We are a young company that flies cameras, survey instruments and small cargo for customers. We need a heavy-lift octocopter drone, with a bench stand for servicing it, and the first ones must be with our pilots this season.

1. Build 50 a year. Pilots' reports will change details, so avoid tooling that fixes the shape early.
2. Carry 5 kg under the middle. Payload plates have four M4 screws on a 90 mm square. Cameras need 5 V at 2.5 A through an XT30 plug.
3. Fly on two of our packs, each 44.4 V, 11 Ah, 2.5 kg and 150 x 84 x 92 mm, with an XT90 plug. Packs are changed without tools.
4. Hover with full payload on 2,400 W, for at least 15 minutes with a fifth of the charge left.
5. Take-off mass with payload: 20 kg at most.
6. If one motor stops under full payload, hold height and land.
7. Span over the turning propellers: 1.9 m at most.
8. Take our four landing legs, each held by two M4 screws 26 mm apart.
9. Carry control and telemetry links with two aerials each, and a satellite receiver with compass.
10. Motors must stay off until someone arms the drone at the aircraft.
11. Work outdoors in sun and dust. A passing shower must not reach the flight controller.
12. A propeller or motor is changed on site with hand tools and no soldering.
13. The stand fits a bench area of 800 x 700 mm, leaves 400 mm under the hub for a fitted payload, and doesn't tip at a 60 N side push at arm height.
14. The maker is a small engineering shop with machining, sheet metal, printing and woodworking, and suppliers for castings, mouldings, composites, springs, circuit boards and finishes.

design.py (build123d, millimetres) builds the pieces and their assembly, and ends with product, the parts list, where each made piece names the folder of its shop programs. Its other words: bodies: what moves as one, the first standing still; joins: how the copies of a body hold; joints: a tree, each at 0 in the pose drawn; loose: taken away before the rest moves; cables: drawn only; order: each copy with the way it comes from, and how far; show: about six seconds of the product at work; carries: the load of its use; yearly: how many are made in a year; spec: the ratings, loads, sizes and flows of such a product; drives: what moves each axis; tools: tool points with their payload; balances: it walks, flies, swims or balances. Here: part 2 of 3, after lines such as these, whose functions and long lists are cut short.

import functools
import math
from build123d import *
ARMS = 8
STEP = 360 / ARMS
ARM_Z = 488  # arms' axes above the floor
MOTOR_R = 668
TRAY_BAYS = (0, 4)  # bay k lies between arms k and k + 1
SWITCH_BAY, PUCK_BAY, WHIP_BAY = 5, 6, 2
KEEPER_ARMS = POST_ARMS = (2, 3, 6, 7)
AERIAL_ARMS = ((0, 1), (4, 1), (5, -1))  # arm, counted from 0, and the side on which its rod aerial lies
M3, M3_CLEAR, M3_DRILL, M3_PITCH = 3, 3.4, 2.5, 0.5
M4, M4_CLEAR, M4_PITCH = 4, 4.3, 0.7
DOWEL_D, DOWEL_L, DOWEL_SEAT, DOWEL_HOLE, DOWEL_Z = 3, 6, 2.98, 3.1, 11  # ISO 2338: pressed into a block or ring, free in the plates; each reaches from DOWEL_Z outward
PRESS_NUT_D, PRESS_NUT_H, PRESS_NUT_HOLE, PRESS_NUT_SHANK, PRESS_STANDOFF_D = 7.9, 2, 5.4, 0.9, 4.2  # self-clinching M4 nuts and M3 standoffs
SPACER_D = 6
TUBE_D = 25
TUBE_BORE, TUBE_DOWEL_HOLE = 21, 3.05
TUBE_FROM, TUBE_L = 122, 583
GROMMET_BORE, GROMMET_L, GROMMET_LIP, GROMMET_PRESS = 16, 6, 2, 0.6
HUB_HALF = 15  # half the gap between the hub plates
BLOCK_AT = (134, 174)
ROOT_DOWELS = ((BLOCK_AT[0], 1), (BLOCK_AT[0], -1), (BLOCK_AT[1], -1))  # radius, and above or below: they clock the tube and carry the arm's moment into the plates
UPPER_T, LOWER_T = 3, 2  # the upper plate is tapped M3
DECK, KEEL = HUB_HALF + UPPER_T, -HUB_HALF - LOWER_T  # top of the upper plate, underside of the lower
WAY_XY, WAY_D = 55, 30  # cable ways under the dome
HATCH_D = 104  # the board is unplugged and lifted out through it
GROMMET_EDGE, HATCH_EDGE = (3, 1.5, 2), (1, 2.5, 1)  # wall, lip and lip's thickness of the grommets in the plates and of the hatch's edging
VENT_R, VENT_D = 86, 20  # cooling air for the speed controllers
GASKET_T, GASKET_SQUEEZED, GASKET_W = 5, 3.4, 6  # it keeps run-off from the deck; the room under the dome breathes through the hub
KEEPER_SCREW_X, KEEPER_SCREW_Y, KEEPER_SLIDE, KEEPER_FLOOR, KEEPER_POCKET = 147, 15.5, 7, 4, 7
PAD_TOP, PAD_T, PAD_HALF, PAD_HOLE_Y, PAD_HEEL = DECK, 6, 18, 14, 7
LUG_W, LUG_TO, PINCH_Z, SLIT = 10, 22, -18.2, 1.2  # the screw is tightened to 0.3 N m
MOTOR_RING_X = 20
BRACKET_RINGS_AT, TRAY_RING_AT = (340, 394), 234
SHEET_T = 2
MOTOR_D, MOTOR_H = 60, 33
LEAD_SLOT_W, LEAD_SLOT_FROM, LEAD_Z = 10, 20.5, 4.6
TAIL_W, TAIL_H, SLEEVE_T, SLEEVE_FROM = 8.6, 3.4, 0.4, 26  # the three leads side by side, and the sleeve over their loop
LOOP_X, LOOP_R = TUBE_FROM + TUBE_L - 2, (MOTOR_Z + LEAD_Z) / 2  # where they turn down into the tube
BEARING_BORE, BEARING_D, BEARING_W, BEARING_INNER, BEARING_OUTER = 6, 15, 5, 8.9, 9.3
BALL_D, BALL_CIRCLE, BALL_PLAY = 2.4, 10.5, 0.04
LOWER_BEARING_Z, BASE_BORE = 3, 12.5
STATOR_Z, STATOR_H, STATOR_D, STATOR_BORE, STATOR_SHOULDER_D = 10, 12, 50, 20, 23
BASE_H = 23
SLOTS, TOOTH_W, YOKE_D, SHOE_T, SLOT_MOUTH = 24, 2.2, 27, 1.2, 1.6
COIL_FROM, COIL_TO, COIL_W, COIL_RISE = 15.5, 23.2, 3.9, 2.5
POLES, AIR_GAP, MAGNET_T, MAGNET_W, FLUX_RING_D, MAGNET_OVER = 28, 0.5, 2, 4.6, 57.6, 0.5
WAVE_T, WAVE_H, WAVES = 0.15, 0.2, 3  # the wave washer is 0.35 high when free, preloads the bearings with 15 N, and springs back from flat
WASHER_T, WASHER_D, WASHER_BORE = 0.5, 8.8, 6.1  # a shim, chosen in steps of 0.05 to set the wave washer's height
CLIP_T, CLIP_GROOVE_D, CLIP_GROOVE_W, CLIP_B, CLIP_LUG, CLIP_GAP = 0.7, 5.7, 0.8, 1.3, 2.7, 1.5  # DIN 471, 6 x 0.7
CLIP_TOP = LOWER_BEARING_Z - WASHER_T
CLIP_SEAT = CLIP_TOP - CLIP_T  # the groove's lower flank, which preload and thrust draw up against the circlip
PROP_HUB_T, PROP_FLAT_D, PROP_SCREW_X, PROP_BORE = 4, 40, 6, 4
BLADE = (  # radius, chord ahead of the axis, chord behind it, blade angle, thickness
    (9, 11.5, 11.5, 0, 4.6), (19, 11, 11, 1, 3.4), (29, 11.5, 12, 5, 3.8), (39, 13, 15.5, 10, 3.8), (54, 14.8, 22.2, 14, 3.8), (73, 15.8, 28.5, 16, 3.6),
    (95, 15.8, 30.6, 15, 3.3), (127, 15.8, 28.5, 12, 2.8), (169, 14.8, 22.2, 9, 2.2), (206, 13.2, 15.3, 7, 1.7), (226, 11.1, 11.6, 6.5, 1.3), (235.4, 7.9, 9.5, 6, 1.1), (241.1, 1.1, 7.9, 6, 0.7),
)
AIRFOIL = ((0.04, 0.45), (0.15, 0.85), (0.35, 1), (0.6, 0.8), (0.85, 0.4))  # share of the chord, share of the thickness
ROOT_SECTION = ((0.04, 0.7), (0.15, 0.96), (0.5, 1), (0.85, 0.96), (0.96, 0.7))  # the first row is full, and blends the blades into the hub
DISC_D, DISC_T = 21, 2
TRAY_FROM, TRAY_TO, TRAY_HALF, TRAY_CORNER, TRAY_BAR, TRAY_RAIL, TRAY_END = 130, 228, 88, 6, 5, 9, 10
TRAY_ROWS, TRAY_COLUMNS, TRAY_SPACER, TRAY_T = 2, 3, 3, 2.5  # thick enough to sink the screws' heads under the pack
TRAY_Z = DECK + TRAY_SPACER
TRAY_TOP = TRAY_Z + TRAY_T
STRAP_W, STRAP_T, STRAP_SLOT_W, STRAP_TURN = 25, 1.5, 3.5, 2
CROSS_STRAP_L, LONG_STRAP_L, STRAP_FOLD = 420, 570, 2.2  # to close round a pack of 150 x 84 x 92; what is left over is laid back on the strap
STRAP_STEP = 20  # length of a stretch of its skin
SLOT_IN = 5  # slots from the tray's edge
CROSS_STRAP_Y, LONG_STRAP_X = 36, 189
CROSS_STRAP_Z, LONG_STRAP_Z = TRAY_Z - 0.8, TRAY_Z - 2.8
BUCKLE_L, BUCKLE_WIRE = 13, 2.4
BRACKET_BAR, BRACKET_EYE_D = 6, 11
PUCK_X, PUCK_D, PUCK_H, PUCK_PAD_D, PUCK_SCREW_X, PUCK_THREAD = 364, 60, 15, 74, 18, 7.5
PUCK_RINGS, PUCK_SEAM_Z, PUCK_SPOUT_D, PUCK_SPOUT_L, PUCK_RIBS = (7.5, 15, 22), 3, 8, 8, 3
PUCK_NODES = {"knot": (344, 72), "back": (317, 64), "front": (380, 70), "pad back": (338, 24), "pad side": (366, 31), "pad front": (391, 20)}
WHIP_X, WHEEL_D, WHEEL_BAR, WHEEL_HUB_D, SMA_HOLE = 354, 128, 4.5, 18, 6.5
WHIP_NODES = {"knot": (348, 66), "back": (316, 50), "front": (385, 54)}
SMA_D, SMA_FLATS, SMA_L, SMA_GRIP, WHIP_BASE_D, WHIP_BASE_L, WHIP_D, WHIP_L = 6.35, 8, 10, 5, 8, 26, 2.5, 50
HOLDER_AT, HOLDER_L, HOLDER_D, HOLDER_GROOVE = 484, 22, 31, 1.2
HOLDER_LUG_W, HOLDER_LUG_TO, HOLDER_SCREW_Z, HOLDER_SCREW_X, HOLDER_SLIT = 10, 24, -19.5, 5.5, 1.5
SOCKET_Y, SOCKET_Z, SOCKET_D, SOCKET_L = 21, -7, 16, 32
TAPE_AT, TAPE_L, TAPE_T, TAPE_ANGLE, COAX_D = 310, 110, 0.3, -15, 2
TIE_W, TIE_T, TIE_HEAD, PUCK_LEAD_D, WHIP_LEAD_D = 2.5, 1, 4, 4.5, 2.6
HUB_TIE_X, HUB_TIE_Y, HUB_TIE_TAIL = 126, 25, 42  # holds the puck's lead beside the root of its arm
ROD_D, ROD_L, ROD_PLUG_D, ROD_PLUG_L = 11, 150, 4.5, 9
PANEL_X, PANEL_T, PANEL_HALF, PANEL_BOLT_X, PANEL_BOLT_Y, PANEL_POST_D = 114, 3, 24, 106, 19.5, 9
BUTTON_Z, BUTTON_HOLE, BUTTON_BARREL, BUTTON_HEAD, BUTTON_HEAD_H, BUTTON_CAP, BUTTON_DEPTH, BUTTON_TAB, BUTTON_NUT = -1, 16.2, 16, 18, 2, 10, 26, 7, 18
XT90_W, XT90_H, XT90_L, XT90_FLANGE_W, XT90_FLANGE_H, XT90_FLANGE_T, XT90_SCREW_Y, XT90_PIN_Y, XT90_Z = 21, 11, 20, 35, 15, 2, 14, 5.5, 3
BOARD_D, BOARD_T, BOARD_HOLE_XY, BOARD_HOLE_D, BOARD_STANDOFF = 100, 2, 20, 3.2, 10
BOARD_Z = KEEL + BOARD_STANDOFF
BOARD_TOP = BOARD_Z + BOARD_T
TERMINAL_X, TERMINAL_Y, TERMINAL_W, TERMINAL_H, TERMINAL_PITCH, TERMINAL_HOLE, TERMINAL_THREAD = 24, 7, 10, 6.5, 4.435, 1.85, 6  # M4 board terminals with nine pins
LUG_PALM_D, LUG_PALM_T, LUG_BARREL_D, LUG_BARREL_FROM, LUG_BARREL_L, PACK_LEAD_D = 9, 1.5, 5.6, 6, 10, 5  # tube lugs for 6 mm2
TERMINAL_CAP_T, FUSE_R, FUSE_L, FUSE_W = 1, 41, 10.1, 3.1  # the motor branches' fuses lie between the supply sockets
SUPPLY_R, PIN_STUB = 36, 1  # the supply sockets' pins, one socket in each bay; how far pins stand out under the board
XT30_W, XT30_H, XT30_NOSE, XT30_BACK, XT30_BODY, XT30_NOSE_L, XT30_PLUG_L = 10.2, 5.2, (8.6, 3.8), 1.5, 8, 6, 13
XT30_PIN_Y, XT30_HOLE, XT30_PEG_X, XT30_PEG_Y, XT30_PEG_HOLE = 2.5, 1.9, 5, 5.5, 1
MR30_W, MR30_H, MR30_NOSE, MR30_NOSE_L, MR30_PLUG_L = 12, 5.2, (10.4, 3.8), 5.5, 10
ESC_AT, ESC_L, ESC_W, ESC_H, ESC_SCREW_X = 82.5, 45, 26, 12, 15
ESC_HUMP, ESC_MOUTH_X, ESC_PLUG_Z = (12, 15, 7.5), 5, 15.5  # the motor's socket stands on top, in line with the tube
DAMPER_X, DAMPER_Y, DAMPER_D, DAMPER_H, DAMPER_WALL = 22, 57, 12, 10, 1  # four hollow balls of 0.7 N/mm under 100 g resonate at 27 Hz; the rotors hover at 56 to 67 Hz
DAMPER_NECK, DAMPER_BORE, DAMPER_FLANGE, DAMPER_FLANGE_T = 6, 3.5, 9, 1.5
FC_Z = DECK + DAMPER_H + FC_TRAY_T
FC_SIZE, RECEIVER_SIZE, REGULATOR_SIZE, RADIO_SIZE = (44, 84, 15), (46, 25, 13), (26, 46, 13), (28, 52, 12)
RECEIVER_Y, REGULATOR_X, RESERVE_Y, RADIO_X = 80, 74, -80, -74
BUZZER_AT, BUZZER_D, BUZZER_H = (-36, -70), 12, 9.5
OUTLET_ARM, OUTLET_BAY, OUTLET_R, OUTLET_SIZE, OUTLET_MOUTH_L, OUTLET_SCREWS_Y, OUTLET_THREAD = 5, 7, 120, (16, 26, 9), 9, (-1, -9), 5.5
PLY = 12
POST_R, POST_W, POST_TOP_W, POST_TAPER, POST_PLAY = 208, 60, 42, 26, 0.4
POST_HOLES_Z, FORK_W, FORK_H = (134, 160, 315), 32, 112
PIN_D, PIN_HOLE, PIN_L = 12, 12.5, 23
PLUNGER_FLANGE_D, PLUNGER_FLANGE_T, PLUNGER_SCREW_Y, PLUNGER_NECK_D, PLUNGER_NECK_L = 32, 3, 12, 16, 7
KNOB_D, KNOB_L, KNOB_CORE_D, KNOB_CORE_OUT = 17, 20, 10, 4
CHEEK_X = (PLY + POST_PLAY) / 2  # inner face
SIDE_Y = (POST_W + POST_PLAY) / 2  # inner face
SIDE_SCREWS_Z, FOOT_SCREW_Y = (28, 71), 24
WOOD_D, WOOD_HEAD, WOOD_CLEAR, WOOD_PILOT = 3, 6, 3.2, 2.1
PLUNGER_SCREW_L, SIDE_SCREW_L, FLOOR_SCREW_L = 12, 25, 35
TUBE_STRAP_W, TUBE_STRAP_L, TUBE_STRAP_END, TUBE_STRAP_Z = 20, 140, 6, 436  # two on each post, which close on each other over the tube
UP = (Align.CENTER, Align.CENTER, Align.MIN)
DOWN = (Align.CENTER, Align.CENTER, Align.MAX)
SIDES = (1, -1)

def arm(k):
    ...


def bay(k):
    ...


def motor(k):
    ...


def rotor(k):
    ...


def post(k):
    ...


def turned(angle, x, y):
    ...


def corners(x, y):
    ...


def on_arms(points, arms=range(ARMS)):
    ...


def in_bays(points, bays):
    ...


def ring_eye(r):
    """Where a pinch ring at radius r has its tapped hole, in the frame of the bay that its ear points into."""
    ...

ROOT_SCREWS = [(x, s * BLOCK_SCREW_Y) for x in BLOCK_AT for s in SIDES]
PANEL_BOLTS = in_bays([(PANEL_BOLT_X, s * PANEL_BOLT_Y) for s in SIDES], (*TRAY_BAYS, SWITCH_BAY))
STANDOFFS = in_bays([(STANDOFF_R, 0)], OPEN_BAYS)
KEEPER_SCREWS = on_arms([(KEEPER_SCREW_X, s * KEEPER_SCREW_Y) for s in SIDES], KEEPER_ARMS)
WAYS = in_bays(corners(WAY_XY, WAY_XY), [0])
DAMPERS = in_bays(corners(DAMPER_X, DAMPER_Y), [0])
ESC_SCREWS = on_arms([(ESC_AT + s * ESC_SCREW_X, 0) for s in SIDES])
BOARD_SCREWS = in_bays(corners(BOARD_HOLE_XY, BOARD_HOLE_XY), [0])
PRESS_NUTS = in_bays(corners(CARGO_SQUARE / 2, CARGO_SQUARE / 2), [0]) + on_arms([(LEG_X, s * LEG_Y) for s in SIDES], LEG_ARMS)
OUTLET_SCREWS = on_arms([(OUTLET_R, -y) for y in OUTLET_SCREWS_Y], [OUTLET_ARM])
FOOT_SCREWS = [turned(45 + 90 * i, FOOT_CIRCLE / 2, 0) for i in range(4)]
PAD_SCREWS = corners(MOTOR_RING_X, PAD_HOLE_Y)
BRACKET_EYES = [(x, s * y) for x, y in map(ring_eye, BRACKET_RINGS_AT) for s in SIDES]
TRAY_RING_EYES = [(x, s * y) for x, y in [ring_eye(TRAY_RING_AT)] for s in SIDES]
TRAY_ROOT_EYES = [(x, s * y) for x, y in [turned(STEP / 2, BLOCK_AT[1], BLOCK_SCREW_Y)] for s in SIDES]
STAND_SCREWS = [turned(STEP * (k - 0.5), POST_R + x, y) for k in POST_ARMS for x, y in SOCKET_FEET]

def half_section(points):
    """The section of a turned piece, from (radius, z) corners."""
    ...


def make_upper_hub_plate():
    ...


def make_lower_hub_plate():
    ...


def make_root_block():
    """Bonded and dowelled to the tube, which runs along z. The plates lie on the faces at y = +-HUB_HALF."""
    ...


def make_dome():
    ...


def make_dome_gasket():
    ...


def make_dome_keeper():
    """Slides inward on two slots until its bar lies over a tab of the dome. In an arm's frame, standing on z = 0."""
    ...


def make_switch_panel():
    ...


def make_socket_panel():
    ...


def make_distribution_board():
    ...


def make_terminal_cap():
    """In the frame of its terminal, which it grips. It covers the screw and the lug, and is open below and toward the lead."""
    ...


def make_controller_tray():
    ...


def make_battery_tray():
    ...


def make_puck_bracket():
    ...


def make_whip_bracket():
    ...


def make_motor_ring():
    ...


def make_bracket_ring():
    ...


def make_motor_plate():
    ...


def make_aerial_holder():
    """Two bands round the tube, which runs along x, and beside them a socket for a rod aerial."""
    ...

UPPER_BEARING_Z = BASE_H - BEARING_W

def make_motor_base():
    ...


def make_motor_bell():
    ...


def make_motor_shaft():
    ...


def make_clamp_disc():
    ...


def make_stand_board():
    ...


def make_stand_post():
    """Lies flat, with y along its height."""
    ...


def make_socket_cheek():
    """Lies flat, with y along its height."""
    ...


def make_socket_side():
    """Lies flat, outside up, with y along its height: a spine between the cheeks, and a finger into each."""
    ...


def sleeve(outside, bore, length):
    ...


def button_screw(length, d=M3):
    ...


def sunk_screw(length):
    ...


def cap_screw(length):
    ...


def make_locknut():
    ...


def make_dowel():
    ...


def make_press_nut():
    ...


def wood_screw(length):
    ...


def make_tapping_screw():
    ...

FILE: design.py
def make_arm_tube():
    """In an arm's frame. Its supplier drills it for the root's dowels and slots its tip for the motor's, all in one line."""
    with BuildPart() as tube:
        with BuildSketch(Plane.YZ.offset(TUBE_FROM)):
            Circle(TUBE_D / 2)
            Circle(TUBE_BORE / 2, mode=Mode.SUBTRACT)
        extrude(amount=TUBE_L)
        with Locations(*[(x, 0, side * TUBE_D / 2) for x, side in ROOT_DOWELS]):
            Cylinder(TUBE_DOWEL_HOLE / 2, TUBE_D, mode=Mode.SUBTRACT)
        with BuildSketch():
            SlotCenterPoint((TUBE_FROM + TUBE_L, 0), (MOTOR_R + MOTOR_RING_X, 0), TUBE_DOWEL_HOLE)
        extrude(amount=TUBE_D, mode=Mode.SUBTRACT)
    return tube.part


def make_grommet():
    with BuildPart() as grommet:
        Cylinder((TUBE_BORE + GROMMET_PRESS) / 2, GROMMET_L, align=UP)
        Cylinder(TUBE_D / 2, GROMMET_LIP, align=DOWN)
        Hole(GROMMET_BORE / 2)
    return grommet.part


def edging(hole, plate, edge=GROMMET_EDGE):
    """A grommet for a hole in a plate that stands on z = 0."""
    wall, over, t = edge
    bore, groove, lip = hole / 2 - wall, hole / 2, hole / 2 + over
    with BuildPart() as grommet:
        revolve(half_section([(bore, -t), (lip, -t), (lip, 0), (groove, 0), (groove, plate), (lip, plate), (lip, plate + t), (bore, plate + t)]), Axis.Z)
    return grommet.part


def make_lead_sleeve():
    """Shrunk onto the winding's tail and the loop of its leads. In the motor's frame."""
    x = LOOP_X - MOTOR_R
    with BuildPart() as cover:
        with BuildLine(Plane.XZ) as loop:
            Line((SLEEVE_FROM, LEAD_Z), (x, LEAD_Z))
            CenterArc((x, LEAD_Z - LOOP_R), LOOP_R, 90, -180)
        with BuildSketch(Plane.YZ.offset(SLEEVE_FROM)):
            with Locations((0, LEAD_Z)):
                RectangleRounded(TAIL_W + 2 * SLEEVE_T, TAIL_H + 2 * SLEEVE_T, SLEEVE_T)
                Rectangle(TAIL_W, TAIL_H, mode=Mode.SUBTRACT)
        sweep(path=loop.wire())
    return cover.part


def band(lead_at, lead_d, thick):
    """A loop pulled round the tube and a lead whose centre is lead_at beside the tube's."""
    touch = math.degrees(math.acos((TUBE_D - lead_d) / 2 / lead_at))
    with BuildSketch() as loop:
        for grow, mode in ((thick, Mode.ADD), (0, Mode.SUBTRACT)):
            tube, lead = TUBE_D / 2 + grow, lead_d / 2 + grow
            (tx, ty), (lx, ly) = turned(touch, tube, 0), turned(touch, lead, 0)
            with BuildLine():
                ThreePointArc((tx, ty), (-tube, 0), (tx, -ty))
                Line((tx, -ty), (lead_at + lx, -ly))
                ThreePointArc((lead_at + lx, -ly), (lead_at + lead, 0), (lead_at + lx, ly))
                Line((lead_at + lx, ly), (tx, ty))
            make_face(mode=mode)
    return loop.sketch


def make_aerial_tape():
    """Wound round the tube, which runs along x, and the aerial's lead beside it."""
    with BuildPart() as tape:
        with BuildSketch(Plane.YZ.rotated((TAPE_ANGLE, 0, 0))):
            add(band((TUBE_D + COAX_D) / 2, COAX_D, TAPE_T))
        extrude(amount=TAPE_L / 2, both=True)
    return tape.part


def cable_tie(bar, lead):
    """Pulled round a lattice bar, which runs along x under z = 0, and the lead that lies on it."""
    with BuildPart() as tie:
        with BuildSketch(Plane.YZ):
            with Locations((0, (lead - SHEET_T) / 2)):
                RectangleRounded(bar + 2 * TIE_T, lead + SHEET_T + 2 * TIE_T, TIE_T)
                Rectangle(bar, lead + SHEET_T, mode=Mode.SUBTRACT)
        extrude(amount=TIE_W / 2, both=True)
        with Locations((0, bar / 2, lead)):
            Box(TIE_HEAD, TIE_HEAD, TIE_HEAD * 0.75, align=UP)
    return tie.part


def make_hub_tie():
    """Pulled round the tube, which runs along x, and the puck's lead; its tail is left on."""
    head = HUB_TIE_Y + (PUCK_LEAD_D + TIE_HEAD) / 2
    with BuildPart() as tie:
        with BuildSketch(Plane.YZ):
            add(band(HUB_TIE_Y, PUCK_LEAD_D, TIE_T))
            SlotArc(Edge.make_three_point_arc((head, 1), (head + HUB_TIE_TAIL / 2, 9), (head + HUB_TIE_TAIL, 10)), TIE_T)
        extrude(amount=TIE_W / 2, both=True)
        with Locations((0, head, 0)):
            Box(TIE_HEAD, TIE_HEAD, TIE_HEAD)
    return tie.part


def make_stator_core():
    with BuildPart() as core:
        with BuildSketch():
            Circle(STATOR_D / 2)
            Circle(STATOR_D / 2 - SHOE_T, mode=Mode.SUBTRACT)
            with PolarLocations(STATOR_D / 2, SLOTS, 180 / SLOTS):
                Rectangle(4 * SHOE_T, SLOT_MOUTH, mode=Mode.SUBTRACT)
            with PolarLocations(0, SLOTS):
                Rectangle((STATOR_D - SHOE_T) / 2, TOOTH_W, align=(Align.MIN, Align.CENTER))
            Circle(YOKE_D / 2)
            Circle(STATOR_BORE / 2, mode=Mode.SUBTRACT)
        extrude(amount=STATOR_H)
    return core.part


def make_stator_winding():
    """A coil on each tooth, the ring that links them, and the tail of the three leads. z = 0 is the underside of the core."""
    length, tail = COIL_TO - COIL_FROM, LEAD_Z - STATOR_Z
    with BuildPart() as winding:
        with PolarLocations(COIL_FROM + length / 2, SLOTS), Locations((0, 0, STATOR_H / 2)):
            Box(length, COIL_W, STATOR_H + 2 * COIL_RISE)
            Box(length, TOOTH_W, STATOR_H, mode=Mode.SUBTRACT)
        with BuildSketch(Plane.XY.offset(-1)):
            Circle(COIL_TO - 1)
            Circle(COIL_TO - 3, mode=Mode.SUBTRACT)
        extrude(amount=0.5 - COIL_RISE)
        with Locations((LEAD_SLOT_FROM + 1.5, 0, tail - TAIL_H / 2)):
            Box(2.5, TAIL_W, -tail - 1, align=(Align.MIN, Align.CENTER, Align.MIN))
            Box(MOTOR_D / 2 - LEAD_SLOT_FROM - 0.5, TAIL_W, TAIL_H, align=(Align.MIN, Align.CENTER, Align.MIN))
    return winding.part


def make_magnet_ring():
    inside = STATOR_D / 2 + AIR_GAP
    with BuildPart() as ring:
        with BuildSketch():
            Circle(FLUX_RING_D / 2)
            Circle(inside + MAGNET_T, mode=Mode.SUBTRACT)
            with PolarLocations(inside, POLES):
                Rectangle(MAGNET_T + 0.3, MAGNET_W, align=(Align.MIN, Align.CENTER))
        extrude(amount=STATOR_H + 2 * MAGNET_OVER)
    return ring.part


def make_bearing_outer_ring():
    with BuildPart() as ring:
        add(sleeve(BEARING_D, BEARING_OUTER, BEARING_W))
        with Locations((0, 0, BEARING_W / 2)):  # the row of balls
            Torus(BALL_CIRCLE / 2, BALL_D / 2)
    return ring.part


def make_bearing_inner_ring():
    with BuildPart() as ring:
        add(sleeve(BEARING_INNER, BEARING_BORE, BEARING_W))
        with Locations((0, 0, BEARING_W / 2)):  # raceway
            Torus(BALL_CIRCLE / 2, BALL_D / 2 + BALL_PLAY, mode=Mode.SUBTRACT)
    return ring.part


def make_circlip():
    inner = CLIP_GROOVE_D / 2
    with BuildPart() as clip:
        with BuildSketch():
            with Locations((0, 0.2 * CLIP_B)):
                Circle(inner + 0.8 * CLIP_B)
            Rectangle(CLIP_GAP + 4.8, inner + CLIP_LUG, align=(Align.CENTER, Align.MAX))
            Circle(inner + CLIP_LUG, mode=Mode.INTERSECT)
            Circle(inner, mode=Mode.SUBTRACT)
            Rectangle(CLIP_GAP, 2 * inner + CLIP_LUG, align=(Align.CENTER, Align.MAX), mode=Mode.SUBTRACT)
            with Locations(*[(s * (CLIP_GAP / 2 + 1.2), -inner - 1) for s in SIDES]):
                Circle(0.6, mode=Mode.SUBTRACT)
        extrude(amount=CLIP_T)
    return clip.part


def make_wave_washer():
    rise = (WAVE_H - WAVE_T) / 2
    rim = lambda d: Edge.make_spline([(*turned(a, d / 2, 0), rise + rise * math.cos(math.radians(WAVES * a))) for a in range(0, 360, 10)], periodic=True)
    with BuildPart() as washer:
        extrude(Face.make_surface_from_curves(rim(WASHER_BORE), rim(WASHER_D)), amount=WAVE_T, dir=(0, 0, 1))
    return washer.part


def blade_section(r, ahead, behind, angle, thick, hand):
    """The airfoil at radius r. The blade runs toward +y if hand is 1, and its leading edge is the high one."""
    rise, camber, shape = math.tan(math.radians(angle)), min(angle / 25, 0.3), AIRFOIL if angle else ROOT_SECTION

    def point(share, lift):
        y = ahead - share * (ahead + behind)
        return (hand * y, PROP_HUB_T / 2 + y * rise + lift * thick)

    with BuildSketch(Plane.YZ.offset(r)) as section:
        with BuildLine():
            Spline(point(0, 0), *[point(s, t * (camber + 0.5)) for s, t in shape], point(1, 0))
            Spline(point(1, 0), *[point(s, t * (camber - 0.5)) for s, t in reversed(shape)], point(0, 0))
        make_face()
    return section.sketch


def make_propeller(hand):
    sections = [blade_section(*row, hand) for row in BLADE]
    with BuildPart() as propeller:
        loft([section.rotate(Axis.Z, 180) for section in reversed(sections)] + sections)
        with Locations((0, 0, -PROP_HUB_T / 2), (0, 0, 1.5 * PROP_HUB_T)):  # the hub's two flats
            Cylinder(PROP_FLAT_D / 2, PROP_HUB_T, mode=Mode.SUBTRACT)
        Cylinder(PROP_BORE / 2, PROP_HUB_T, align=UP, mode=Mode.SUBTRACT)
        with Locations(*[(s * PROP_SCREW_X, 0) for s in SIDES]):
            Cylinder(M3 / 2 + 0.1, PROP_HUB_T, align=UP, mode=Mode.SUBTRACT)
    return propeller.part


def cased_unit(size, sockets):
    """An electronic unit standing on z = 0, with a plain recess (x, y, z, length, width) for each row of its keyed sockets"""
    with BuildPart() as unit:
        with BuildSketch():
            RectangleRounded(size[0], size[1], 3)
        extrude(amount=size[2])
        chamfer(unit.faces().sort_by(Axis.Z)[-1].edges(), 1)
        for x, y, z, length, width in sockets:
            with Locations((x, y, z)):
                Box(length, width, 4, mode=Mode.SUBTRACT)
    return unit.part


def keyed(size, x, z):
    """The section of a plug's nose across x, keyed by two cut corners."""
    with BuildSketch(Plane.YZ.offset(x)) as section:
        with Locations((0, z)):
            Rectangle(*size)
        chamfer(section.vertices().group_by(Axis.X)[0], size[1] / 4)
    return section.sketch


def make_speed_controller():
    with BuildPart() as esc:
        with BuildSketch():
            RectangleRounded(ESC_L, ESC_W, 2)
        extrude(amount=ESC_H)
        with Locations((-ESC_SCREW_X, 0, ESC_H)), GridLocations(1, 4, 1, 5):  # fins
            Box(ESC_L / 4, 2, 2.5, align=DOWN, mode=Mode.SUBTRACT)
        with Locations((ESC_MOUTH_X, 0, ESC_H)):  # MR30 socket for the motor's leads
            Box(*ESC_HUMP, align=(Align.MAX, Align.CENTER, Align.MIN))
        extrude(keyed(MR30_NOSE, ESC_MOUTH_X, ESC_PLUG_Z), -MR30_NOSE_L, mode=Mode.SUBTRACT)
        with Locations(*[(s * ESC_SCREW_X, 0) for s in SIDES]):
            Cylinder(M3 / 2, 6, align=UP, mode=Mode.SUBTRACT)
    return esc.part


def make_motor_plug():
    """MR30. Its shoulder lies on x = 0 and its leads leave along +x."""
    with BuildPart() as plug:
        Box(MR30_PLUG_L, MR30_W, MR30_H, align=(Align.MIN, Align.CENTER, Align.CENTER))
        extrude(keyed(MR30_NOSE, 0, 0), -MR30_NOSE_L)
    return plug.part


def make_supply_socket():
    """XT30 for a board, lying on z = 0 with its pins at x = 0."""
    with BuildPart() as socket:
        with Locations((-XT30_BACK, 0)):
            Box(XT30_BACK + XT30_BODY, XT30_W, XT30_H, align=(Align.MIN, Align.CENTER, Align.MIN))
        extrude(keyed(XT30_NOSE, XT30_BODY, XT30_H / 2), XT30_NOSE_L)
        with Locations((XT30_PEG_X, 0)):
            Box(2 * XT30_PEG_HOLE, 2 * XT30_PEG_Y + XT30_PEG_HOLE, XT30_PEG_HOLE, align=UP)
        for x, y, d in ((0, XT30_PIN_Y, XT30_HOLE), (XT30_PEG_X, XT30_PEG_Y, XT30_PEG_HOLE)):
            with Locations(*[(x, s * y) for s in SIDES]):
                Cylinder(d / 2 - 0.1, BOARD_T + PIN_STUB, align=DOWN)
    return socket.part


def make_supply_plug():
    """XT30, in the frame of its socket."""
    with BuildPart() as plug:
        with Locations((XT30_BODY, 0)):
            Box(XT30_PLUG_L, XT30_W, XT30_H, align=(Align.MIN, Align.CENTER, Align.MIN))
        extrude(keyed(XT30_NOSE, XT30_BODY, XT30_H / 2), XT30_NOSE_L, mode=Mode.SUBTRACT)
    return plug.part


def make_pack_terminal():
    with BuildPart() as terminal:
        Box(TERMINAL_W, TERMINAL_W, TERMINAL_H, align=UP)
        with GridLocations(TERMINAL_PITCH, TERMINAL_PITCH, 3, 3):
            Box(TERMINAL_W - 2 * TERMINAL_PITCH, TERMINAL_W - 2 * TERMINAL_PITCH, BOARD_T + PIN_STUB, align=DOWN)
        with Locations((0, 0, TERMINAL_H)):
            Cylinder(M4 / 2, TERMINAL_THREAD, align=DOWN, mode=Mode.SUBTRACT)
    return terminal.part


def make_branch_fuse():
    """Soldered flat onto the board, with x along it."""
    with BuildPart() as fuse:
        Box(FUSE_L, FUSE_W, FUSE_W, align=UP)
    return fuse.part


def make_pack_lug():
    """Its palm lies on z = 0 and its lead leaves along +x."""
    with BuildPart() as lug:
        with BuildSketch():
            Circle(LUG_PALM_D / 2)
            Rectangle(LUG_BARREL_FROM + 1, LUG_PALM_D, align=(Align.MIN, Align.CENTER))
            Circle(M4_CLEAR / 2, mode=Mode.SUBTRACT)
        extrude(amount=LUG_PALM_T)
        with BuildSketch(Plane.YZ.offset(LUG_BARREL_FROM)):
            with Locations((0, LUG_BARREL_D / 2 + 0.2)):
                Circle(LUG_BARREL_D / 2)
        extrude(amount=LUG_BARREL_L)
    return lug.part


def make_camera_outlet():
    """Its back lies on z = 0; the mouth takes an XT30 plug from +y."""
    with BuildPart() as outlet:
        add(cased_unit(OUTLET_SIZE, []))
        with Locations((0, OUTLET_SIZE[1] / 2, OUTLET_SIZE[2] / 2)):
            Box(XT30_W + 0.2, 2 * OUTLET_MOUTH_L, XT30_H + 0.2, mode=Mode.SUBTRACT)
        with Locations(*[(0, y) for y in OUTLET_SCREWS_Y]):
            Cylinder(M3 / 2, OUTLET_THREAD, align=UP, mode=Mode.SUBTRACT)
    return outlet.part


def make_damper():
    """A hollow ball between two necks, which button into the deck under z = 0 and into the tray above."""
    with BuildPart() as damper:
        with BuildSketch(Plane.XZ):
            with Locations((0, DAMPER_H / 2)):
                Circle(DAMPER_D / 2)
                Rectangle(DAMPER_D + 1, DAMPER_H, mode=Mode.INTERSECT)
                Rectangle(DAMPER_FLANGE, DAMPER_H + 2 * (UPPER_T + DAMPER_FLANGE_T))
                with Locations(*corners((DAMPER_NECK + DAMPER_FLANGE) / 2, (DAMPER_H + UPPER_T) / 2)):
                    Rectangle(DAMPER_FLANGE, UPPER_T, mode=Mode.SUBTRACT)
                Circle(DAMPER_D / 2 - DAMPER_WALL, mode=Mode.SUBTRACT)
                Rectangle(DAMPER_BORE, 3 * DAMPER_H, mode=Mode.SUBTRACT)
            split(bisect_by=Plane.YZ)
        revolve(axis=Axis.Z)
    return damper.part


def make_buzzer():
    with BuildPart() as buzzer:
        Cylinder(BUZZER_D / 2, BUZZER_H, align=UP)
        with Locations((0, 0, BUZZER_H)):
            Hole(1.5, 2)
    return buzzer.part


def make_battery_socket():
    """XT90 for a panel: the flange stands on z = 0, the mouth looks along +z and is keyed by two cut corners."""
    with BuildPart() as socket:
        Box(XT90_W, XT90_H, XT90_L, align=DOWN)
        with BuildSketch():
            RectangleRounded(XT90_FLANGE_W, XT90_FLANGE_H, 3)
            with Locations(*[(s * XT90_SCREW_Y, 0) for s in SIDES]):
                Circle(M3 / 2 + 0.1, mode=Mode.SUBTRACT)
        extrude(amount=XT90_FLANGE_T)
        with BuildSketch(Plane.XY.offset(XT90_FLANGE_T)) as mouth:
            Rectangle(XT90_W - 2, XT90_H - 2)
            chamfer(mouth.vertices().group_by(Axis.X)[0], 2.5)
            with Locations(*[(s * XT90_PIN_Y, 0) for s in SIDES]):
                Circle(2.25, mode=Mode.SUBTRACT)
        extrude(amount=-XT90_L / 2, mode=Mode.SUBTRACT)
    return socket.part


def make_button_body():
    with BuildPart() as body:
        Cylinder(BUTTON_HEAD / 2, BUTTON_HEAD_H, align=UP)
        chamfer(body.edges().sort_by(Axis.Z)[-1], 0.8)
        Cylinder(BUTTON_BARREL / 2, BUTTON_DEPTH - 11, align=DOWN)
        Cylinder(BUTTON_BARREL / 2 - 1, BUTTON_DEPTH, align=DOWN)
        with Locations((0, 0, -BUTTON_DEPTH)), GridLocations(4, 1, 3, 1):
            Box(0.5, 2.8, BUTTON_TAB, align=DOWN)
        with Locations((0, 0, BUTTON_HEAD_H)):
            Hole(BUTTON_CAP / 2, BUTTON_HEAD_H)
        Cylinder(BUTTON_CAP / 2 + 1, 3, align=DOWN, mode=Mode.SUBTRACT)
    return body.part


def make_button_cap():
    with BuildPart() as cap:
        Cylinder(BUTTON_CAP / 2, BUTTON_HEAD_H + 0.3, align=UP)
        Cylinder(BUTTON_CAP / 2 + 1, 3, align=DOWN)
    return cap.part


def hexagon_nut(flats, bore, height):
    with BuildPart() as nut:
        with BuildSketch():
            RegularPolygon(flats / 2, 6, major_radius=False)
            Circle(bore / 2, mode=Mode.SUBTRACT)
        extrude(amount=height)
    return nut.part


def make_satellite_puck():
    with BuildPart() as puck:
        Cylinder(PUCK_D / 2, PUCK_H, align=UP)
        fillet(puck.edges().sort_by(Axis.Z)[-1], 2.5)
        with BuildSketch(Plane.XY.offset(PUCK_H)):
            for r in reversed(PUCK_RINGS):
                Circle(r + 0.8)
                Circle(r, mode=Mode.SUBTRACT)
        extrude(amount=-0.4, mode=Mode.SUBTRACT)
        with BuildSketch(Plane.XY.offset(PUCK_SEAM_Z)):  # seam between lid and floor
            Circle(PUCK_D / 2 + 1)
            Circle(PUCK_D / 2 - 0.5, mode=Mode.SUBTRACT)
        extrude(amount=-0.6, mode=Mode.SUBTRACT)
        spout = Plane.XZ.offset(PUCK_D / 2).shift_origin((0, -PUCK_D / 2, PUCK_H / 2))
        with Locations(spout):  # ribbed strain relief
            Cylinder(PUCK_SPOUT_D / 2 - 1, PUCK_SPOUT_L, align=UP)
            with Locations(*[(0, 0, i * (PUCK_SPOUT_L - 1) / PUCK_RIBS) for i in range(PUCK_RIBS + 1)]):
                Cylinder(PUCK_SPOUT_D / 2, 1.4)
        with Locations(*[(s * PUCK_SCREW_X, 0) for s in SIDES]):
            Cylinder(M3 / 2, PUCK_THREAD, align=UP, mode=Mode.SUBTRACT)
    return puck.part


def make_whip_jack():
    """An elbow SMA bulkhead jack: its shoulder lies on z = 0 and its thread hangs down."""
    with BuildPart() as jack:
        with BuildSketch():
            RegularPolygon(SMA_FLATS / 2 + 0.5, 6, major_radius=False)
        extrude(amount=2)
        Box(7, 7, 10, align=UP)
        Cylinder(SMA_D / 2, SMA_L, align=DOWN)
        with BuildSketch(Plane.XZ):
            with Locations((0, 6.5)):
                Circle(2.2)
        extrude(amount=-16)
    return jack.part


def make_whip_aerial():
    """Hangs from z = 0, where it screws onto the jack."""
    r, whip = WHIP_BASE_D / 2, WHIP_D / 2
    with BuildPart() as aerial:
        revolve(half_section([(SMA_D / 2, 0), (r + 0.5, 0), (r + 0.5, -8), (r, -8), (r - 1, -WHIP_BASE_L), (whip, -WHIP_BASE_L - 3), (whip, -WHIP_BASE_L - WHIP_L), (0, -WHIP_BASE_L - WHIP_L), (0, -6), (SMA_D / 2, -6)]), Axis.Z)
    return aerial.part


def make_rod_aerial():
    with BuildPart() as aerial:
        Cylinder(ROD_D / 2, ROD_L, align=UP)
        fillet(aerial.edges().sort_by(Axis.Z)[-1], ROD_D / 3)
        Cylinder(SMA_D / 2, SMA_GRIP + 1, align=UP, mode=Mode.SUBTRACT)
    return aerial.part


def make_rod_plug():
    with BuildPart() as plug:
        with BuildSketch():
            RegularPolygon(SMA_FLATS / 2, 6, major_radius=False)
        extrude(amount=-ROD_PLUG_L / 2)
        Cylinder(ROD_PLUG_D / 2, ROD_PLUG_L, align=DOWN)
        Cylinder(SMA_D / 2, SMA_GRIP, align=UP)
    return plug.part


def make_tube_strap():
    """Hangs open from its screw at x = y = 0, with its back on z = 0 and y upward."""
    with BuildPart() as strap:
        with Locations((0, TUBE_STRAP_END, 0)):
            Box(TUBE_STRAP_W, TUBE_STRAP_L, STRAP_T, align=(Align.CENTER, Align.MAX, Align.MIN))
        with Locations((0, 0, STRAP_T)):
            CounterSinkHole(WOOD_CLEAR / 2, WOOD_HEAD / 2, counter_sink_angle=90)
    return strap.part


def make_plunger_body():
    """The flange lies on z = 0."""
    with BuildPart() as body:
        Cylinder(PLUNGER_FLANGE_D / 2, PLUNGER_FLANGE_T, align=UP)
        Cylinder(PLUNGER_NECK_D / 2, PLUNGER_NECK_L, align=UP)
        Hole(PIN_D / 2)
        with Locations(*[(0, s * PLUNGER_SCREW_Y, PLUNGER_FLANGE_T) for s in SIDES]):
            CounterSinkHole(WOOD_CLEAR / 2, WOOD_HEAD / 2, counter_sink_angle=90)
    return body.part


def make_plunger_pin():
    with BuildPart() as pin:
        Cylinder(PIN_D / 2, PIN_L, align=DOWN)
        chamfer(pin.edges().sort_by(Axis.Z)[0], 1)
        Cylinder(PIN_D / 2, PLUNGER_NECK_L, align=UP)
        Cylinder(KNOB_CORE_D / 2, PLUNGER_NECK_L + KNOB_L + KNOB_CORE_OUT, align=UP)
    return pin.part


# ======== Straps. Each runs under its tray and up through two slots; the rows give where its two free legs lie, in the bay's frame.
STRAPS = {
    "Right front strap": (0, -CROSS_STRAP_Y, [(146, -37, 34), (174, -34, 44), (212, -27, 59), (240, -22, 63)], [(231, -34, 33), (243, -29, 44), (237, -26, 54), (215, -28, 52), (190, -32, 42)]),
    "Right rear strap": (0, CROSS_STRAP_Y, [(143, 36, 35), (173, 36, 45), (218, 32, 53), (262, 28, 61)], [(238, 34, 34), (266, 30, 39), (277, 29, 48), (262, 29, 55), (235, 30, 50)]),
    "Right long strap": (0, None, [(189, -87, 24.5), (189, -96, 20), (189, -103, 2), (191, -108, -30), (195, -109, -54)], [(189, 92, 31), (190, 100, 39), (193, 93, 46), (200, 76, 43), (205, 54, 35), (206, 25, 29), (206, -28, 27)]),
    "Left front strap": (4, CROSS_STRAP_Y, [(137, 36, 35), (146, 36, 44)], [(230, 39, 34), (225, 46, 47), (200, 58, 57), (175, 72, 60), (152, 98, 47), (134, 122, 19), (114, 132, -21), (92, 134, -57)]),
    "Left rear strap": (4, -CROSS_STRAP_Y, [(132, -36, 36), (134, -38, 52)], [(241, -31, 37), (272, -20, 44), (301, -12, 33), (334, -10, -4), (380, -10, -34), (400, -10, -58), (404, -10, -100)]),
    "Left long strap": (4, None, [(192, -88, 34), (204, -82, 45), (223, -69, 43), (243, -59, 21), (252, -55, -15), (256, -55, -60), (254, -55, -120), (248, -55, -165)], [(189, 87, 24.5), (187, 98, 18), (180, 112, -6), (174, 121, -32), (172, 124, -46)]),
}
STRAP_TWISTS = {("Left front strap", 1): 75, ("Left long strap", 0): -35}  # strap and leg
BUCKLES = ("Right long strap", "Left rear strap", "Left long strap")


@functools.cache
def strap_path(name):
    """The centre lines of the strap's run under the tray and of its two legs, and the direction of its width."""
    _, y, *legs = STRAPS[name]
    if y is None:
        across, z, slots = Vector(1, 0, 0), LONG_STRAP_Z, [Vector(LONG_STRAP_X, s * (TRAY_HALF - SLOT_IN)) for s in (-1, 1)]
    else:
        across, z, slots = Vector(0, 1, 0), CROSS_STRAP_Z, [Vector(TRAY_FROM + SLOT_IN, y), Vector(TRAY_TO - SLOT_IN, y)]
    low, high = Vector(0, 0, z), Vector(0, 0, TRAY_TOP + 0.5)
    with BuildLine():
        under = FilletPolyline(slots[0] + high, slots[0] + low, slots[1] + low, slots[1] + high, radius=STRAP_TURN)
        free = [Spline(slot + high, *rows, tangents=((0, 0, 1), (Vector(rows[-1]) - Vector(rows[-2])).normalized()), tangent_scalars=(1, 1)) for slot, rows in zip(slots, legs)]
    return under, free, across


def strap_plane(line, across, at, twist=0):
    """The strap's section at a share of a leg's length; toward the leg's end it turns about z by twist."""
    way, wide = line.tangent_at(at), across.rotate(Axis.Z, twist * math.sin(math.pi / 2 * min(2 * at, 1)) ** 2)
    return Plane(line.position_at(at), x_dir=wide - way * wide.dot(way), z_dir=way)


def strap_length(name):
    return LONG_STRAP_L if STRAPS[name][1] is None else CROSS_STRAP_L


def make_strap(name):
    """The webbing is skinned, stretch by stretch, between the four lines that its edges follow. The tail of its longer leg is laid back on itself, and some straps have a loop buckle sewn to the other."""
    under, free, across = strap_path(name)
    legs = [functools.partial(strap_plane, leg, across, twist=STRAP_TWISTS.get((name, end), 0)) for end, leg in enumerate(free)]
    short, long = sorted(range(2), key=lambda end: free[end].length)
    tail = strap_length(name) - under.length - free[0].length - free[1].length - math.pi * STRAP_FOLD / 2
    half = Pos(0, STRAP_FOLD / 2, 0)
    fold = lambda at, angle: Plane(legs[long](at).location * half * Rot(-angle, 0, 0) * half.inverse())
    laid_back = lambda at: fold(1 - at * tail / free[long].length, 180)
    stretches = [(functools.partial(strap_plane, edge, across), 1) for edge in under.edges()] + [(lambda at: fold(1, 180 * at), 2)]
    stretches += [(section, round(length / STRAP_STEP) + 3) for section, length in ((legs[0], free[0].length), (legs[1], free[1].length), (laid_back, tail))]
    outline = lambda plane: [plane.from_local_coords(corner) for corner in corners(STRAP_W / 2, STRAP_T / 2)]
    skin = [Face(Wire.make_polygon(outline(section(1)))) for section in (legs[short], laid_back)]
    for section, count in stretches:
        for i in range(count):
            rails = [Edge.make_bezier(a, (-5 * a + 18 * b - 9 * c + 2 * d) / 6, (2 * a - 9 * b + 18 * c - 5 * d) / 6, d) for a, b, c, d in zip(*[outline(section((i + j / 3) / count)) for j in range(4)])]
            skin += [Face.make_surface_from_curves(a, b) for a, b in zip(rails, rails[1:] + rails[:1])]
    with BuildPart() as strap:
        add(Solid(Shell(skin)))
        if name in BUCKLES:
            with BuildSketch(legs[short](1).location * Plane.XZ.location):
                with Locations((0, (BUCKLE_L - BUCKLE_WIRE) / 2)):
                    RectangleRounded(STRAP_W + 2 * BUCKLE_WIRE + 1, BUCKLE_L, BUCKLE_WIRE + 1)
                    RectangleRounded(STRAP_W + 1, BUCKLE_L - 2 * BUCKLE_WIRE, 1, mode=Mode.SUBTRACT)
            extrude(amount=BUCKLE_WIRE / 2, both=True)
    return strap.part


# ======== Where the copies stand
ALONG_X = Rot(0, 90, 0)  # turns a part's z onto x
FROM_BELOW = Rot(180, 0, 0)
UPRIGHT = Plane((0, 0, 0), x_dir=(0, 1, 0), z_dir=(1, 0, 0)).location  # a profile drawn flat stands across x, its y upward
HUB, DECK_FRAME = Pos(0, 0, ARM_Z), bay(0)
MOTOR_RINGS = [arm(k) * Pos(MOTOR_R + s * MOTOR_RING_X, 0, 0) * UPRIGHT for k in range(ARMS) for s in SIDES]


def ring_pair(k, r, hanging=False):
    """Bracket rings on the two arms beside bay k, with their ears toward the bay."""
    flip = Rot(180, 0, 0) * Rot(0, 0, 180) if hanging else Rot(0, 0, 0)
    return [arm(k + i) * Pos(r, 0, 0) * Rot(0, 0, 180 * i) * flip * UPRIGHT for i in (0, 1)]


BRACKET_RINGS = ([p for k in TRAY_BAYS for p in ring_pair(k, TRAY_RING_AT)] + [p for r in BRACKET_RINGS_AT for p in ring_pair(PUCK_BAY, r)]
                 + [p for r in BRACKET_RINGS_AT for p in ring_pair(WHIP_BAY, r, True)])
BRACKET_RING_ARMS = [k + i for k in (*TRAY_BAYS, PUCK_BAY, PUCK_BAY, WHIP_BAY, WHIP_BAY) for i in (0, 1)]
PINCH = Pos(LUG_W / 2, PINCH_Z, 0) * ALONG_X
HOLDERS = [arm(k) * Pos(HOLDER_AT, 0, 0) * Rot(0, 0, 90 - 90 * side) for k, side in AERIAL_ARMS]
RODS = [arm(k) * Pos(HOLDER_AT - SOCKET_L / 2, side * SOCKET_Y, SOCKET_Z) * ALONG_X for k, side in AERIAL_ARMS]
TRAY_BOLTS = in_bays(TRAY_ROOT_EYES, TRAY_BAYS)
TRAY_SCREWS = in_bays(TRAY_RING_EYES, TRAY_BAYS)
DECK_SCREWS = [p for p in on_arms(ROOT_SCREWS) if all(math.dist(p, q) > 1 for q in TRAY_BOLTS)]
ARM_DOWELS = [Pos(x, 0, side * DOWEL_Z) * Rot(90 - 90 * side, 0, 0) for x, side in (*ROOT_DOWELS, (MOTOR_R + MOTOR_RING_X, 1))]
SUPPLIES = [bay(k) * Pos(SUPPLY_R, 0, BOARD_TOP) for k in range(ARMS)]  # the socket in bay k feeds arm k
TERMINALS = [bay(k) * Pos(TERMINAL_X, s * TERMINAL_Y, BOARD_TOP) for k in TRAY_BAYS for s in SIDES]  # plus, then minus
FUSES = [arm(k) * Pos(FUSE_R, 0, BOARD_TOP) for k in range(ARMS)]
MOTOR_PLUGS = [arm(k) * Pos(ESC_AT + ESC_MOUTH_X, 0, ESC_PLUG_Z - HUB_HALF) for k in range(ARMS)]
REGULATORS = [DECK_FRAME * Pos(REGULATOR_X, 0, DECK), DECK_FRAME * Pos(0, RESERVE_Y, DECK) * Rot(0, 0, -90)]
BUTTON = bay(SWITCH_BAY) * Pos(PANEL_X, 0, BUTTON_Z) * UPRIGHT
SOCKETS = [bay(k) * Pos(PANEL_X, 0, XT90_Z) * UPRIGHT for k in TRAY_BAYS]
WHIP = bay(WHIP_BAY) * Pos(WHIP_X, 0, -PAD_TOP)

TAPES = [arm(k) * Pos(TAPE_AT, 0, 0) * Rot(0, 0, 90 - 90 * side) for k, side in AERIAL_ARMS]


def on_bar(start, end, z):
    """The middle of a lattice bar, with x along it."""
    a, b = Vector(*start, z), Vector(*end, z)
    return Plane((a + b) / 2, x_dir=b - a, z_dir=(0, 0, 1)).location


PUCK_TIE = bay(PUCK_BAY) * on_bar(*[(x, -y) for x, y in (PUCK_NODES["knot"], PUCK_NODES["back"])], PAD_TOP + SHEET_T)
WHIP_TIE = bay(WHIP_BAY) * on_bar(WHIP_NODES["knot"], ring_eye(BRACKET_RINGS_AT[0]), -PAD_TOP)
HUB_TIE = arm(PUCK_BAY) * Pos(HUB_TIE_X, 0, 0)
CHEEKS = [post(k) * Rot(0, 0, a) * Pos(CHEEK_X, 0, 0) * UPRIGHT for k in POST_ARMS for a in (0, 180)]
SOCKET_SIDES = [post(k) * Rot(0, 0, a) * Pos(SIDE_Y, 0, 0) * UPRIGHT for k in POST_ARMS for a in (90, 270)]
PLUNGERS = [post(k) * Pos(-CHEEK_X - PLY, 0, POST_HOLES_Z[0]) * Rot(0, -90, 0) for k in POST_ARMS]
TUBE_STRAPS = [post(k) * Rot(0, 0, a) * Pos(POST_W / 2, 0, TUBE_STRAP_Z) * UPRIGHT for k in POST_ARMS for a in (90, 270)]  # open, so that the drone can lift off

if __name__ == "__main__":
    root_block, motor_ring, bracket_ring, motor_plate, holder = make_root_block(), make_motor_ring(), make_bracket_ring(), make_motor_plate(), make_aerial_holder()
    base, bell, shaft, disc = make_motor_base(), make_motor_bell(), make_motor_shaft(), make_clamp_disc()
    core, winding, magnets, circlip = make_stator_core(), make_stator_winding(), make_magnet_ring(), make_circlip()
    outer_ring, inner_ring, washer = make_bearing_outer_ring(), make_bearing_inner_ring(), sleeve(WASHER_D, WASHER_BORE, WASHER_T)
    clockwise, anticlockwise = make_propeller(-1), make_propeller(1)
    tube, grommet, keeper, tray, socket_panel = make_arm_tube(), make_grommet(), make_dome_keeper(), make_battery_tray(), make_socket_panel()
    esc, damper, socket, rod, rod_plug = make_speed_controller(), make_damper(), make_battery_socket(), make_rod_aerial(), make_rod_plug()
    hub_standoff, board_standoff, tray_spacer = sleeve(SPACER_D, M3, 2 * HUB_HALF), sleeve(PRESS_STANDOFF_D, M3, BOARD_STANDOFF), sleeve(SPACER_D, M3 + 0.2, TRAY_SPACER)
    upright, cheek, side = make_stand_post(), make_socket_cheek(), make_socket_side()
    plunger, plunger_pin, knob = make_plunger_body(), make_plunger_pin(), sleeve(KNOB_D, KNOB_CORE_D, KNOB_L)
    locknut, tapping_screw, dowel, press_nut, wave_washer, lead_sleeve = make_locknut(), make_tapping_screw(), make_dowel(), make_press_nut(), make_wave_washer(), make_lead_sleeve()
    supply_socket, supply_plug, motor_plug, terminal, lug = make_supply_socket(), make_supply_plug(), make_motor_plug(), make_pack_terminal(), make_pack_lug()
    regulator = cased_unit(REGULATOR_SIZE, [(-REGULATOR_SIZE[0] / 2, 10, 8, 2, 9)])
    side_screw, floor_screw, plunger_screw = wood_screw(SIDE_SCREW_L), wood_screw(FLOOR_SCREW_L), wood_screw(PLUNGER_SCREW_L)
    tape, way_grommet = make_aerial_tape(), edging(WAY_D, UPPER_T)
    tube_strap, branch_fuse, terminal_cap = make_tube_strap(), make_branch_fuse(), make_terminal_cap()
    every, bearings = range(ARMS), (LOWER_BEARING_Z, UPPER_BEARING_Z)
    assembly = Compound(children=[
        Rot(0, 0, STEP / 2) * make_stand_board(),  # Stand board-1
        *[p * cheek for p in CHEEKS],  # Socket cheek
        *[p * side for p in SOCKET_SIDES],  # Socket side
        *[p * Pos(s * (CHEEK_X + PLY / 2), z, PLY) * side_screw for p in SOCKET_SIDES for s in SIDES for z in SIDE_SCREWS_Z],  # Side screw
        *[Rot(0, 0, STEP / 2) * Pos(x, y, 0) * FROM_BELOW * floor_screw for x, y in STAND_SCREWS],  # Floor screw
        *[post(k) * Pos(-PLY / 2, 0, 0) * UPRIGHT * upright for k in POST_ARMS],  # Stand post
        *[p * plunger for p in PLUNGERS],  # Plunger body
        *[p * plunger_pin for p in PLUNGERS],  # Plunger pin
        *[p * Pos(0, 0, PLUNGER_NECK_L) * knob for p in PLUNGERS],  # Plunger knob
        *[p * Pos(0, s * PLUNGER_SCREW_Y, PLUNGER_FLANGE_T) * plunger_screw for p in PLUNGERS for s in SIDES],  # Plunger screw
        *[p * tube_strap for p in TUBE_STRAPS],  # Tube strap
        *[p * Pos(0, 0, STRAP_T) * side_screw for p in TUBE_STRAPS],  # Strap screw
        HUB * Pos(0, 0, KEEL) * make_lower_hub_plate(),  # Lower hub plate-1
        HUB * Pos(0, 0, HUB_HALF) * make_upper_hub_plate(),  # Upper hub plate-1
        *[HUB * Pos(x, y, -HUB_HALF) * press_nut for x, y in PRESS_NUTS],  # Press nut
        *[arm(k) * Pos(x, 0, 0) * UPRIGHT * root_block for k in every for x in BLOCK_AT],  # Root block
        *[arm(k) * p * dowel for k in every for p in ARM_DOWELS],  # Arm dowel
        *[HUB * Pos(x, y, z) * Rot(a, 0, 0) * button_screw(10) for z, a, places in ((KEEL, 180, on_arms(ROOT_SCREWS)), (DECK, 0, DECK_SCREWS)) for x, y in places],  # Root screw, thread lock
        *[HUB * Pos(x, y, TRAY_TOP) * sunk_screw(16) for x, y in TRAY_BOLTS],  # Tray bolt, thread lock
        *[HUB * Pos(x, y, DECK) * cap_screw(40) for x, y in PANEL_BOLTS],  # Hub bolt
        *[HUB * Pos(x, y, KEEL) * FROM_BELOW * locknut for x, y in PANEL_BOLTS],  # Hub locknut
        *[HUB * Pos(x, y, -HUB_HALF) * hub_standoff for x, y in STANDOFFS],  # Hub standoff
        *[HUB * Pos(x, y, z) * Rot(a, 0, 0) * button_screw(8) for z, a in ((KEEL, 180), (DECK, 0)) for x, y in STANDOFFS],  # Standoff screw, thread lock
        *[arm(k) * tube for k in every],  # Arm tube
        *[arm(k) * Pos(TUBE_FROM, 0, 0) * ALONG_X * grommet for k in every],  # Grommet
        *[p * motor_ring for p in MOTOR_RINGS],  # Motor ring
        *[p * bracket_ring for p in BRACKET_RINGS],  # Bracket ring
        *[p * PINCH * button_screw(10) for p in MOTOR_RINGS + BRACKET_RINGS],  # Pinch screw, thread lock
        *[motor(k) * Pos(0, 0, -SHEET_T) * motor_plate for k in every],  # Motor plate
        *[motor(k) * Pos(x, y, 0) * button_screw(8) for k in every for x, y in PAD_SCREWS],  # Plate screw, thread lock
        *[motor(k) * Pos(x, y, -SHEET_T) * FROM_BELOW * button_screw(8) for k in every for x, y in FOOT_SCREWS],  # Motor screw, thread lock
        *[motor(k) * base for k in every],  # Motor base
        *[motor(k) * Pos(0, 0, STATOR_Z) * core for k in every],  # Stator core
        *[motor(k) * Pos(0, 0, STATOR_Z) * winding for k in every],  # Stator winding
        *[motor(k) * lead_sleeve for k in every],  # Lead sleeve
        *[motor(k) * Pos(0, 0, z) * outer_ring for k in every for z in bearings],  # Bearing outer ring
        *[rotor(k) * Pos(0, 0, z) * inner_ring for k in every for z in bearings],  # Bearing inner ring
        *[rotor(k) * bell for k in every],  # Motor bell
        *[rotor(k) * Pos(0, 0, STATOR_Z - MAGNET_OVER) * magnets for k in every],  # Magnet ring
        *[rotor(k) * shaft for k in every],  # Motor shaft
        *[rotor(k) * Pos(0, 0, BASE_H) * wave_washer for k in every],  # Wave washer
        *[rotor(k) * Pos(0, 0, CLIP_TOP) * washer for k in every],  # Shaft washer
        *[rotor(k) * Pos(0, 0, CLIP_SEAT) * circlip for k in every],  # Shaft circlip
        *[rotor(k) * Pos(0, 0, MOTOR_H) * clockwise for k in every[0::2]],  # Propeller CW
        *[rotor(k) * Pos(0, 0, MOTOR_H) * anticlockwise for k in every[1::2]],  # Propeller CCW
        *[rotor(k) * Pos(0, 0, MOTOR_H + PROP_HUB_T) * disc for k in every],  # Clamp disc
        *[rotor(k) * Pos(s * PROP_SCREW_X, 0, MOTOR_H + PROP_HUB_T + DISC_T) * button_screw(12) for k in every for s in SIDES],  # Disc screw, thread lock
        HUB * Pos(0, 0, DECK) * make_dome_gasket(),  # Dome gasket-1
        HUB * Pos(0, 0, DECK + GASKET_SQUEEZED) * make_dome(),  # Dome-1
        *[arm(k) * Pos(0, 0, DECK) * keeper for k in KEEPER_ARMS],  # Dome keeper
        *[HUB * Pos(x, y, DECK + KEEPER_FLOOR) * button_screw(8) for x, y in KEEPER_SCREWS],  # Keeper screw, nylon patch
        *[bay(k) * Pos(0, 0, TRAY_Z) * tray for k in TRAY_BAYS],  # Battery tray
        *[HUB * Pos(x, y, DECK) * tray_spacer for x, y in TRAY_BOLTS + TRAY_SCREWS],  # Tray spacer
        *[HUB * Pos(x, y, TRAY_TOP) * sunk_screw(12) for x, y in TRAY_SCREWS],  # Tray screw, thread lock
        bay(0) * make_strap("Right front strap"),  # Right front strap-1
        bay(0) * make_strap("Right rear strap"),  # Right rear strap-1
        bay(0) * make_strap("Right long strap"),  # Right long strap-1
        bay(4) * make_strap("Left front strap"),  # Left front strap-1
        bay(4) * make_strap("Left rear strap"),  # Left rear strap-1
        bay(4) * make_strap("Left long strap"),  # Left long strap-1
        bay(PUCK_BAY) * Pos(0, 0, PAD_TOP) * make_puck_bracket(),  # Puck bracket-1
        bay(WHIP_BAY) * Pos(0, 0, -PAD_TOP - SHEET_T) * make_whip_bracket(),  # Whip bracket-1
        *[bay(k) * Rot(a, 0, 0) * Pos(x, y, PAD_TOP + SHEET_T) * button_screw(8) for k, a in ((PUCK_BAY, 0), (WHIP_BAY, 180)) for x, y in BRACKET_EYES],  # Bracket screw, thread lock
        bay(PUCK_BAY) * Pos(PUCK_X, 0, PAD_TOP + SHEET_T) * make_satellite_puck(),  # Satellite receiver-1
        *[bay(PUCK_BAY) * Pos(PUCK_X + s * PUCK_SCREW_X, 0, PAD_TOP) * FROM_BELOW * button_screw(8) for s in SIDES],  # Puck screw, nylon patch
        WHIP * make_whip_jack(),  # Whip jack-1
        WHIP * Pos(0, 0, -SHEET_T - 2) * hexagon_nut(SMA_FLATS, SMA_D, 2),  # Whip jack nut, thread lock-1
        WHIP * Pos(0, 0, -SHEET_T - 2.5) * make_whip_aerial(),  # Whip aerial-1
        *[p * holder for p in HOLDERS],  # Aerial holder
        *[p * Pos(s * HOLDER_SCREW_X, -HOLDER_LUG_W / 2, HOLDER_SCREW_Z) * Rot(90, 0, 0) * button_screw(16) for p in HOLDERS for s in SIDES],  # Holder screw
        *[p * Pos(s * HOLDER_SCREW_X, HOLDER_LUG_W / 2, HOLDER_SCREW_Z) * Rot(-90, 0, 0) * locknut for p in HOLDERS for s in SIDES],  # Holder locknut
        *[p * rod for p in RODS],  # Rod aerial
        *[p * rod_plug for p in RODS],  # Rod aerial plug
        *[p * tape for p in TAPES],  # Aerial tape
        PUCK_TIE * cable_tie(BRACKET_BAR, PUCK_LEAD_D),  # Puck cable tie-1
        WHIP_TIE * cable_tie(WHEEL_BAR, WHIP_LEAD_D),  # Whip cable tie-1
        HUB_TIE * make_hub_tie(),  # Hub cable tie-1
        *[HUB * Pos(x, y, HUB_HALF) * way_grommet for x, y in WAYS],  # Deck grommet
        HUB * Pos(0, 0, HUB_HALF) * edging(HATCH_D, UPPER_T, HATCH_EDGE),  # Hatch edging-1
        bay(OUTLET_BAY) * Pos(VENT_R, 0, KEEL) * edging(VENT_D, LOWER_T),  # Vent grommet-1
        bay(SWITCH_BAY) * make_switch_panel(),  # Switch panel-1
        BUTTON * make_button_body(),  # Arming button-1
        BUTTON * make_button_cap(),  # Arming button cap-1
        BUTTON * Pos(0, 0, -PANEL_T - 3) * hexagon_nut(BUTTON_NUT, BUTTON_BARREL, 3),  # Arming button nut, thread lock-1
        *[bay(k) * socket_panel for k in TRAY_BAYS],  # Socket panel
        *[p * socket for p in SOCKETS],  # Battery socket
        *[p * Pos(s * XT90_SCREW_Y, 0, XT90_FLANGE_T) * tapping_screw for p in SOCKETS for s in SIDES],  # Socket screw
        DECK_FRAME * Pos(0, 0, BOARD_Z) * make_distribution_board(),  # Distribution board-1
        *[HUB * Pos(x, y, KEEL) * board_standoff for x, y in BOARD_SCREWS],  # Board standoff
        *[HUB * Pos(x, y, BOARD_TOP) * button_screw(6) for x, y in BOARD_SCREWS],  # Board screw, thread lock
        *[p * supply_socket for p in SUPPLIES],  # Supply socket
        *[p * supply_plug for p in SUPPLIES],  # Supply plug
        *[p * terminal for p in TERMINALS],  # Pack terminal
        *[p * Pos(0, 0, TERMINAL_H) * lug for p in TERMINALS],  # Pack lug
        *[p * Pos(0, 0, TERMINAL_H + LUG_PALM_T) * button_screw(6, M4) for p in TERMINALS],  # Terminal screw, thread lock
        *[p * terminal_cap for p in TERMINALS],  # Terminal cap
        *[p * branch_fuse for p in FUSES],  # Branch fuse
        *[arm(k) * Pos(ESC_AT, 0, -HUB_HALF) * esc for k in every],  # Speed controller
        *[p * motor_plug for p in MOTOR_PLUGS],  # Motor plug
        *[HUB * Pos(x, y, KEEL) * FROM_BELOW * button_screw(6) for x, y in ESC_SCREWS],  # Controller screw, thread lock
        *[HUB * Pos(x, y, DECK) * damper for x, y in DAMPERS],  # Damper
        DECK_FRAME * Pos(0, 0, DECK + DAMPER_H) * make_controller_tray(),  # Controller tray-1
        DECK_FRAME * Pos(0, 0, FC_Z) * cased_unit(FC_SIZE, [socket for s in SIDES for socket in (*[(s * FC_SIZE[0] / 2, y, 8, 2, 20) for y in (-26, 0, 26)], (0, s * FC_SIZE[1] / 2, 8, 34, 2))]),  # Flight controller-1
        DECK_FRAME * Pos(0, RECEIVER_Y, DECK) * cased_unit(RECEIVER_SIZE, [(0, -RECEIVER_SIZE[1] / 2, 8, 10, 2)]),  # Control receiver-1
        *[p * regulator for p in REGULATORS],  # Regulator
        DECK_FRAME * Pos(RADIO_X, 0, DECK) * cased_unit(RADIO_SIZE, [(RADIO_SIZE[0] / 2, 10, 8, 2, 9)]),  # Telemetry radio-1
        DECK_FRAME * Pos(*BUZZER_AT, DECK) * make_buzzer(),  # Buzzer-1
        arm(OUTLET_ARM) * Pos(OUTLET_R, 0, KEEL) * FROM_BELOW * make_camera_outlet(),  # Camera outlet-1
        *[HUB * Pos(x, y, -HUB_HALF) * button_screw(6) for x, y in OUTLET_SCREWS],  # Outlet screw, thread lock
    ])


# ======== The product
def copies(name, first, count=1):
    """Names of count copies, from the one with this index (0 is the first)."""
    return [f"{name}-{first + i + 1}" for i in range(count)]


def point(place, x=0, y=0, z=0):
    return [round(v, 3) for v in (place * Pos(x, y, z)).position]


def way(place, x, y, z):
    return [round(v, 5) for v in ((place * Pos(x, y, z)).position - place.position).normalized()]


def made(folder, material, finish, **more):
    return {"folder": folder, "material": material, "finish": finish, **more}


def bought(name, material, finish, grams, **more):
    return {"bought": name, "material": material, "finish": finish, "grams": grams, **more}


def thread(start, end, male=False, d=M3, pitch=M3_PITCH):
    return {"male": male, "d": d, "pitch": pitch, "from": list(start), "to": list(end)}
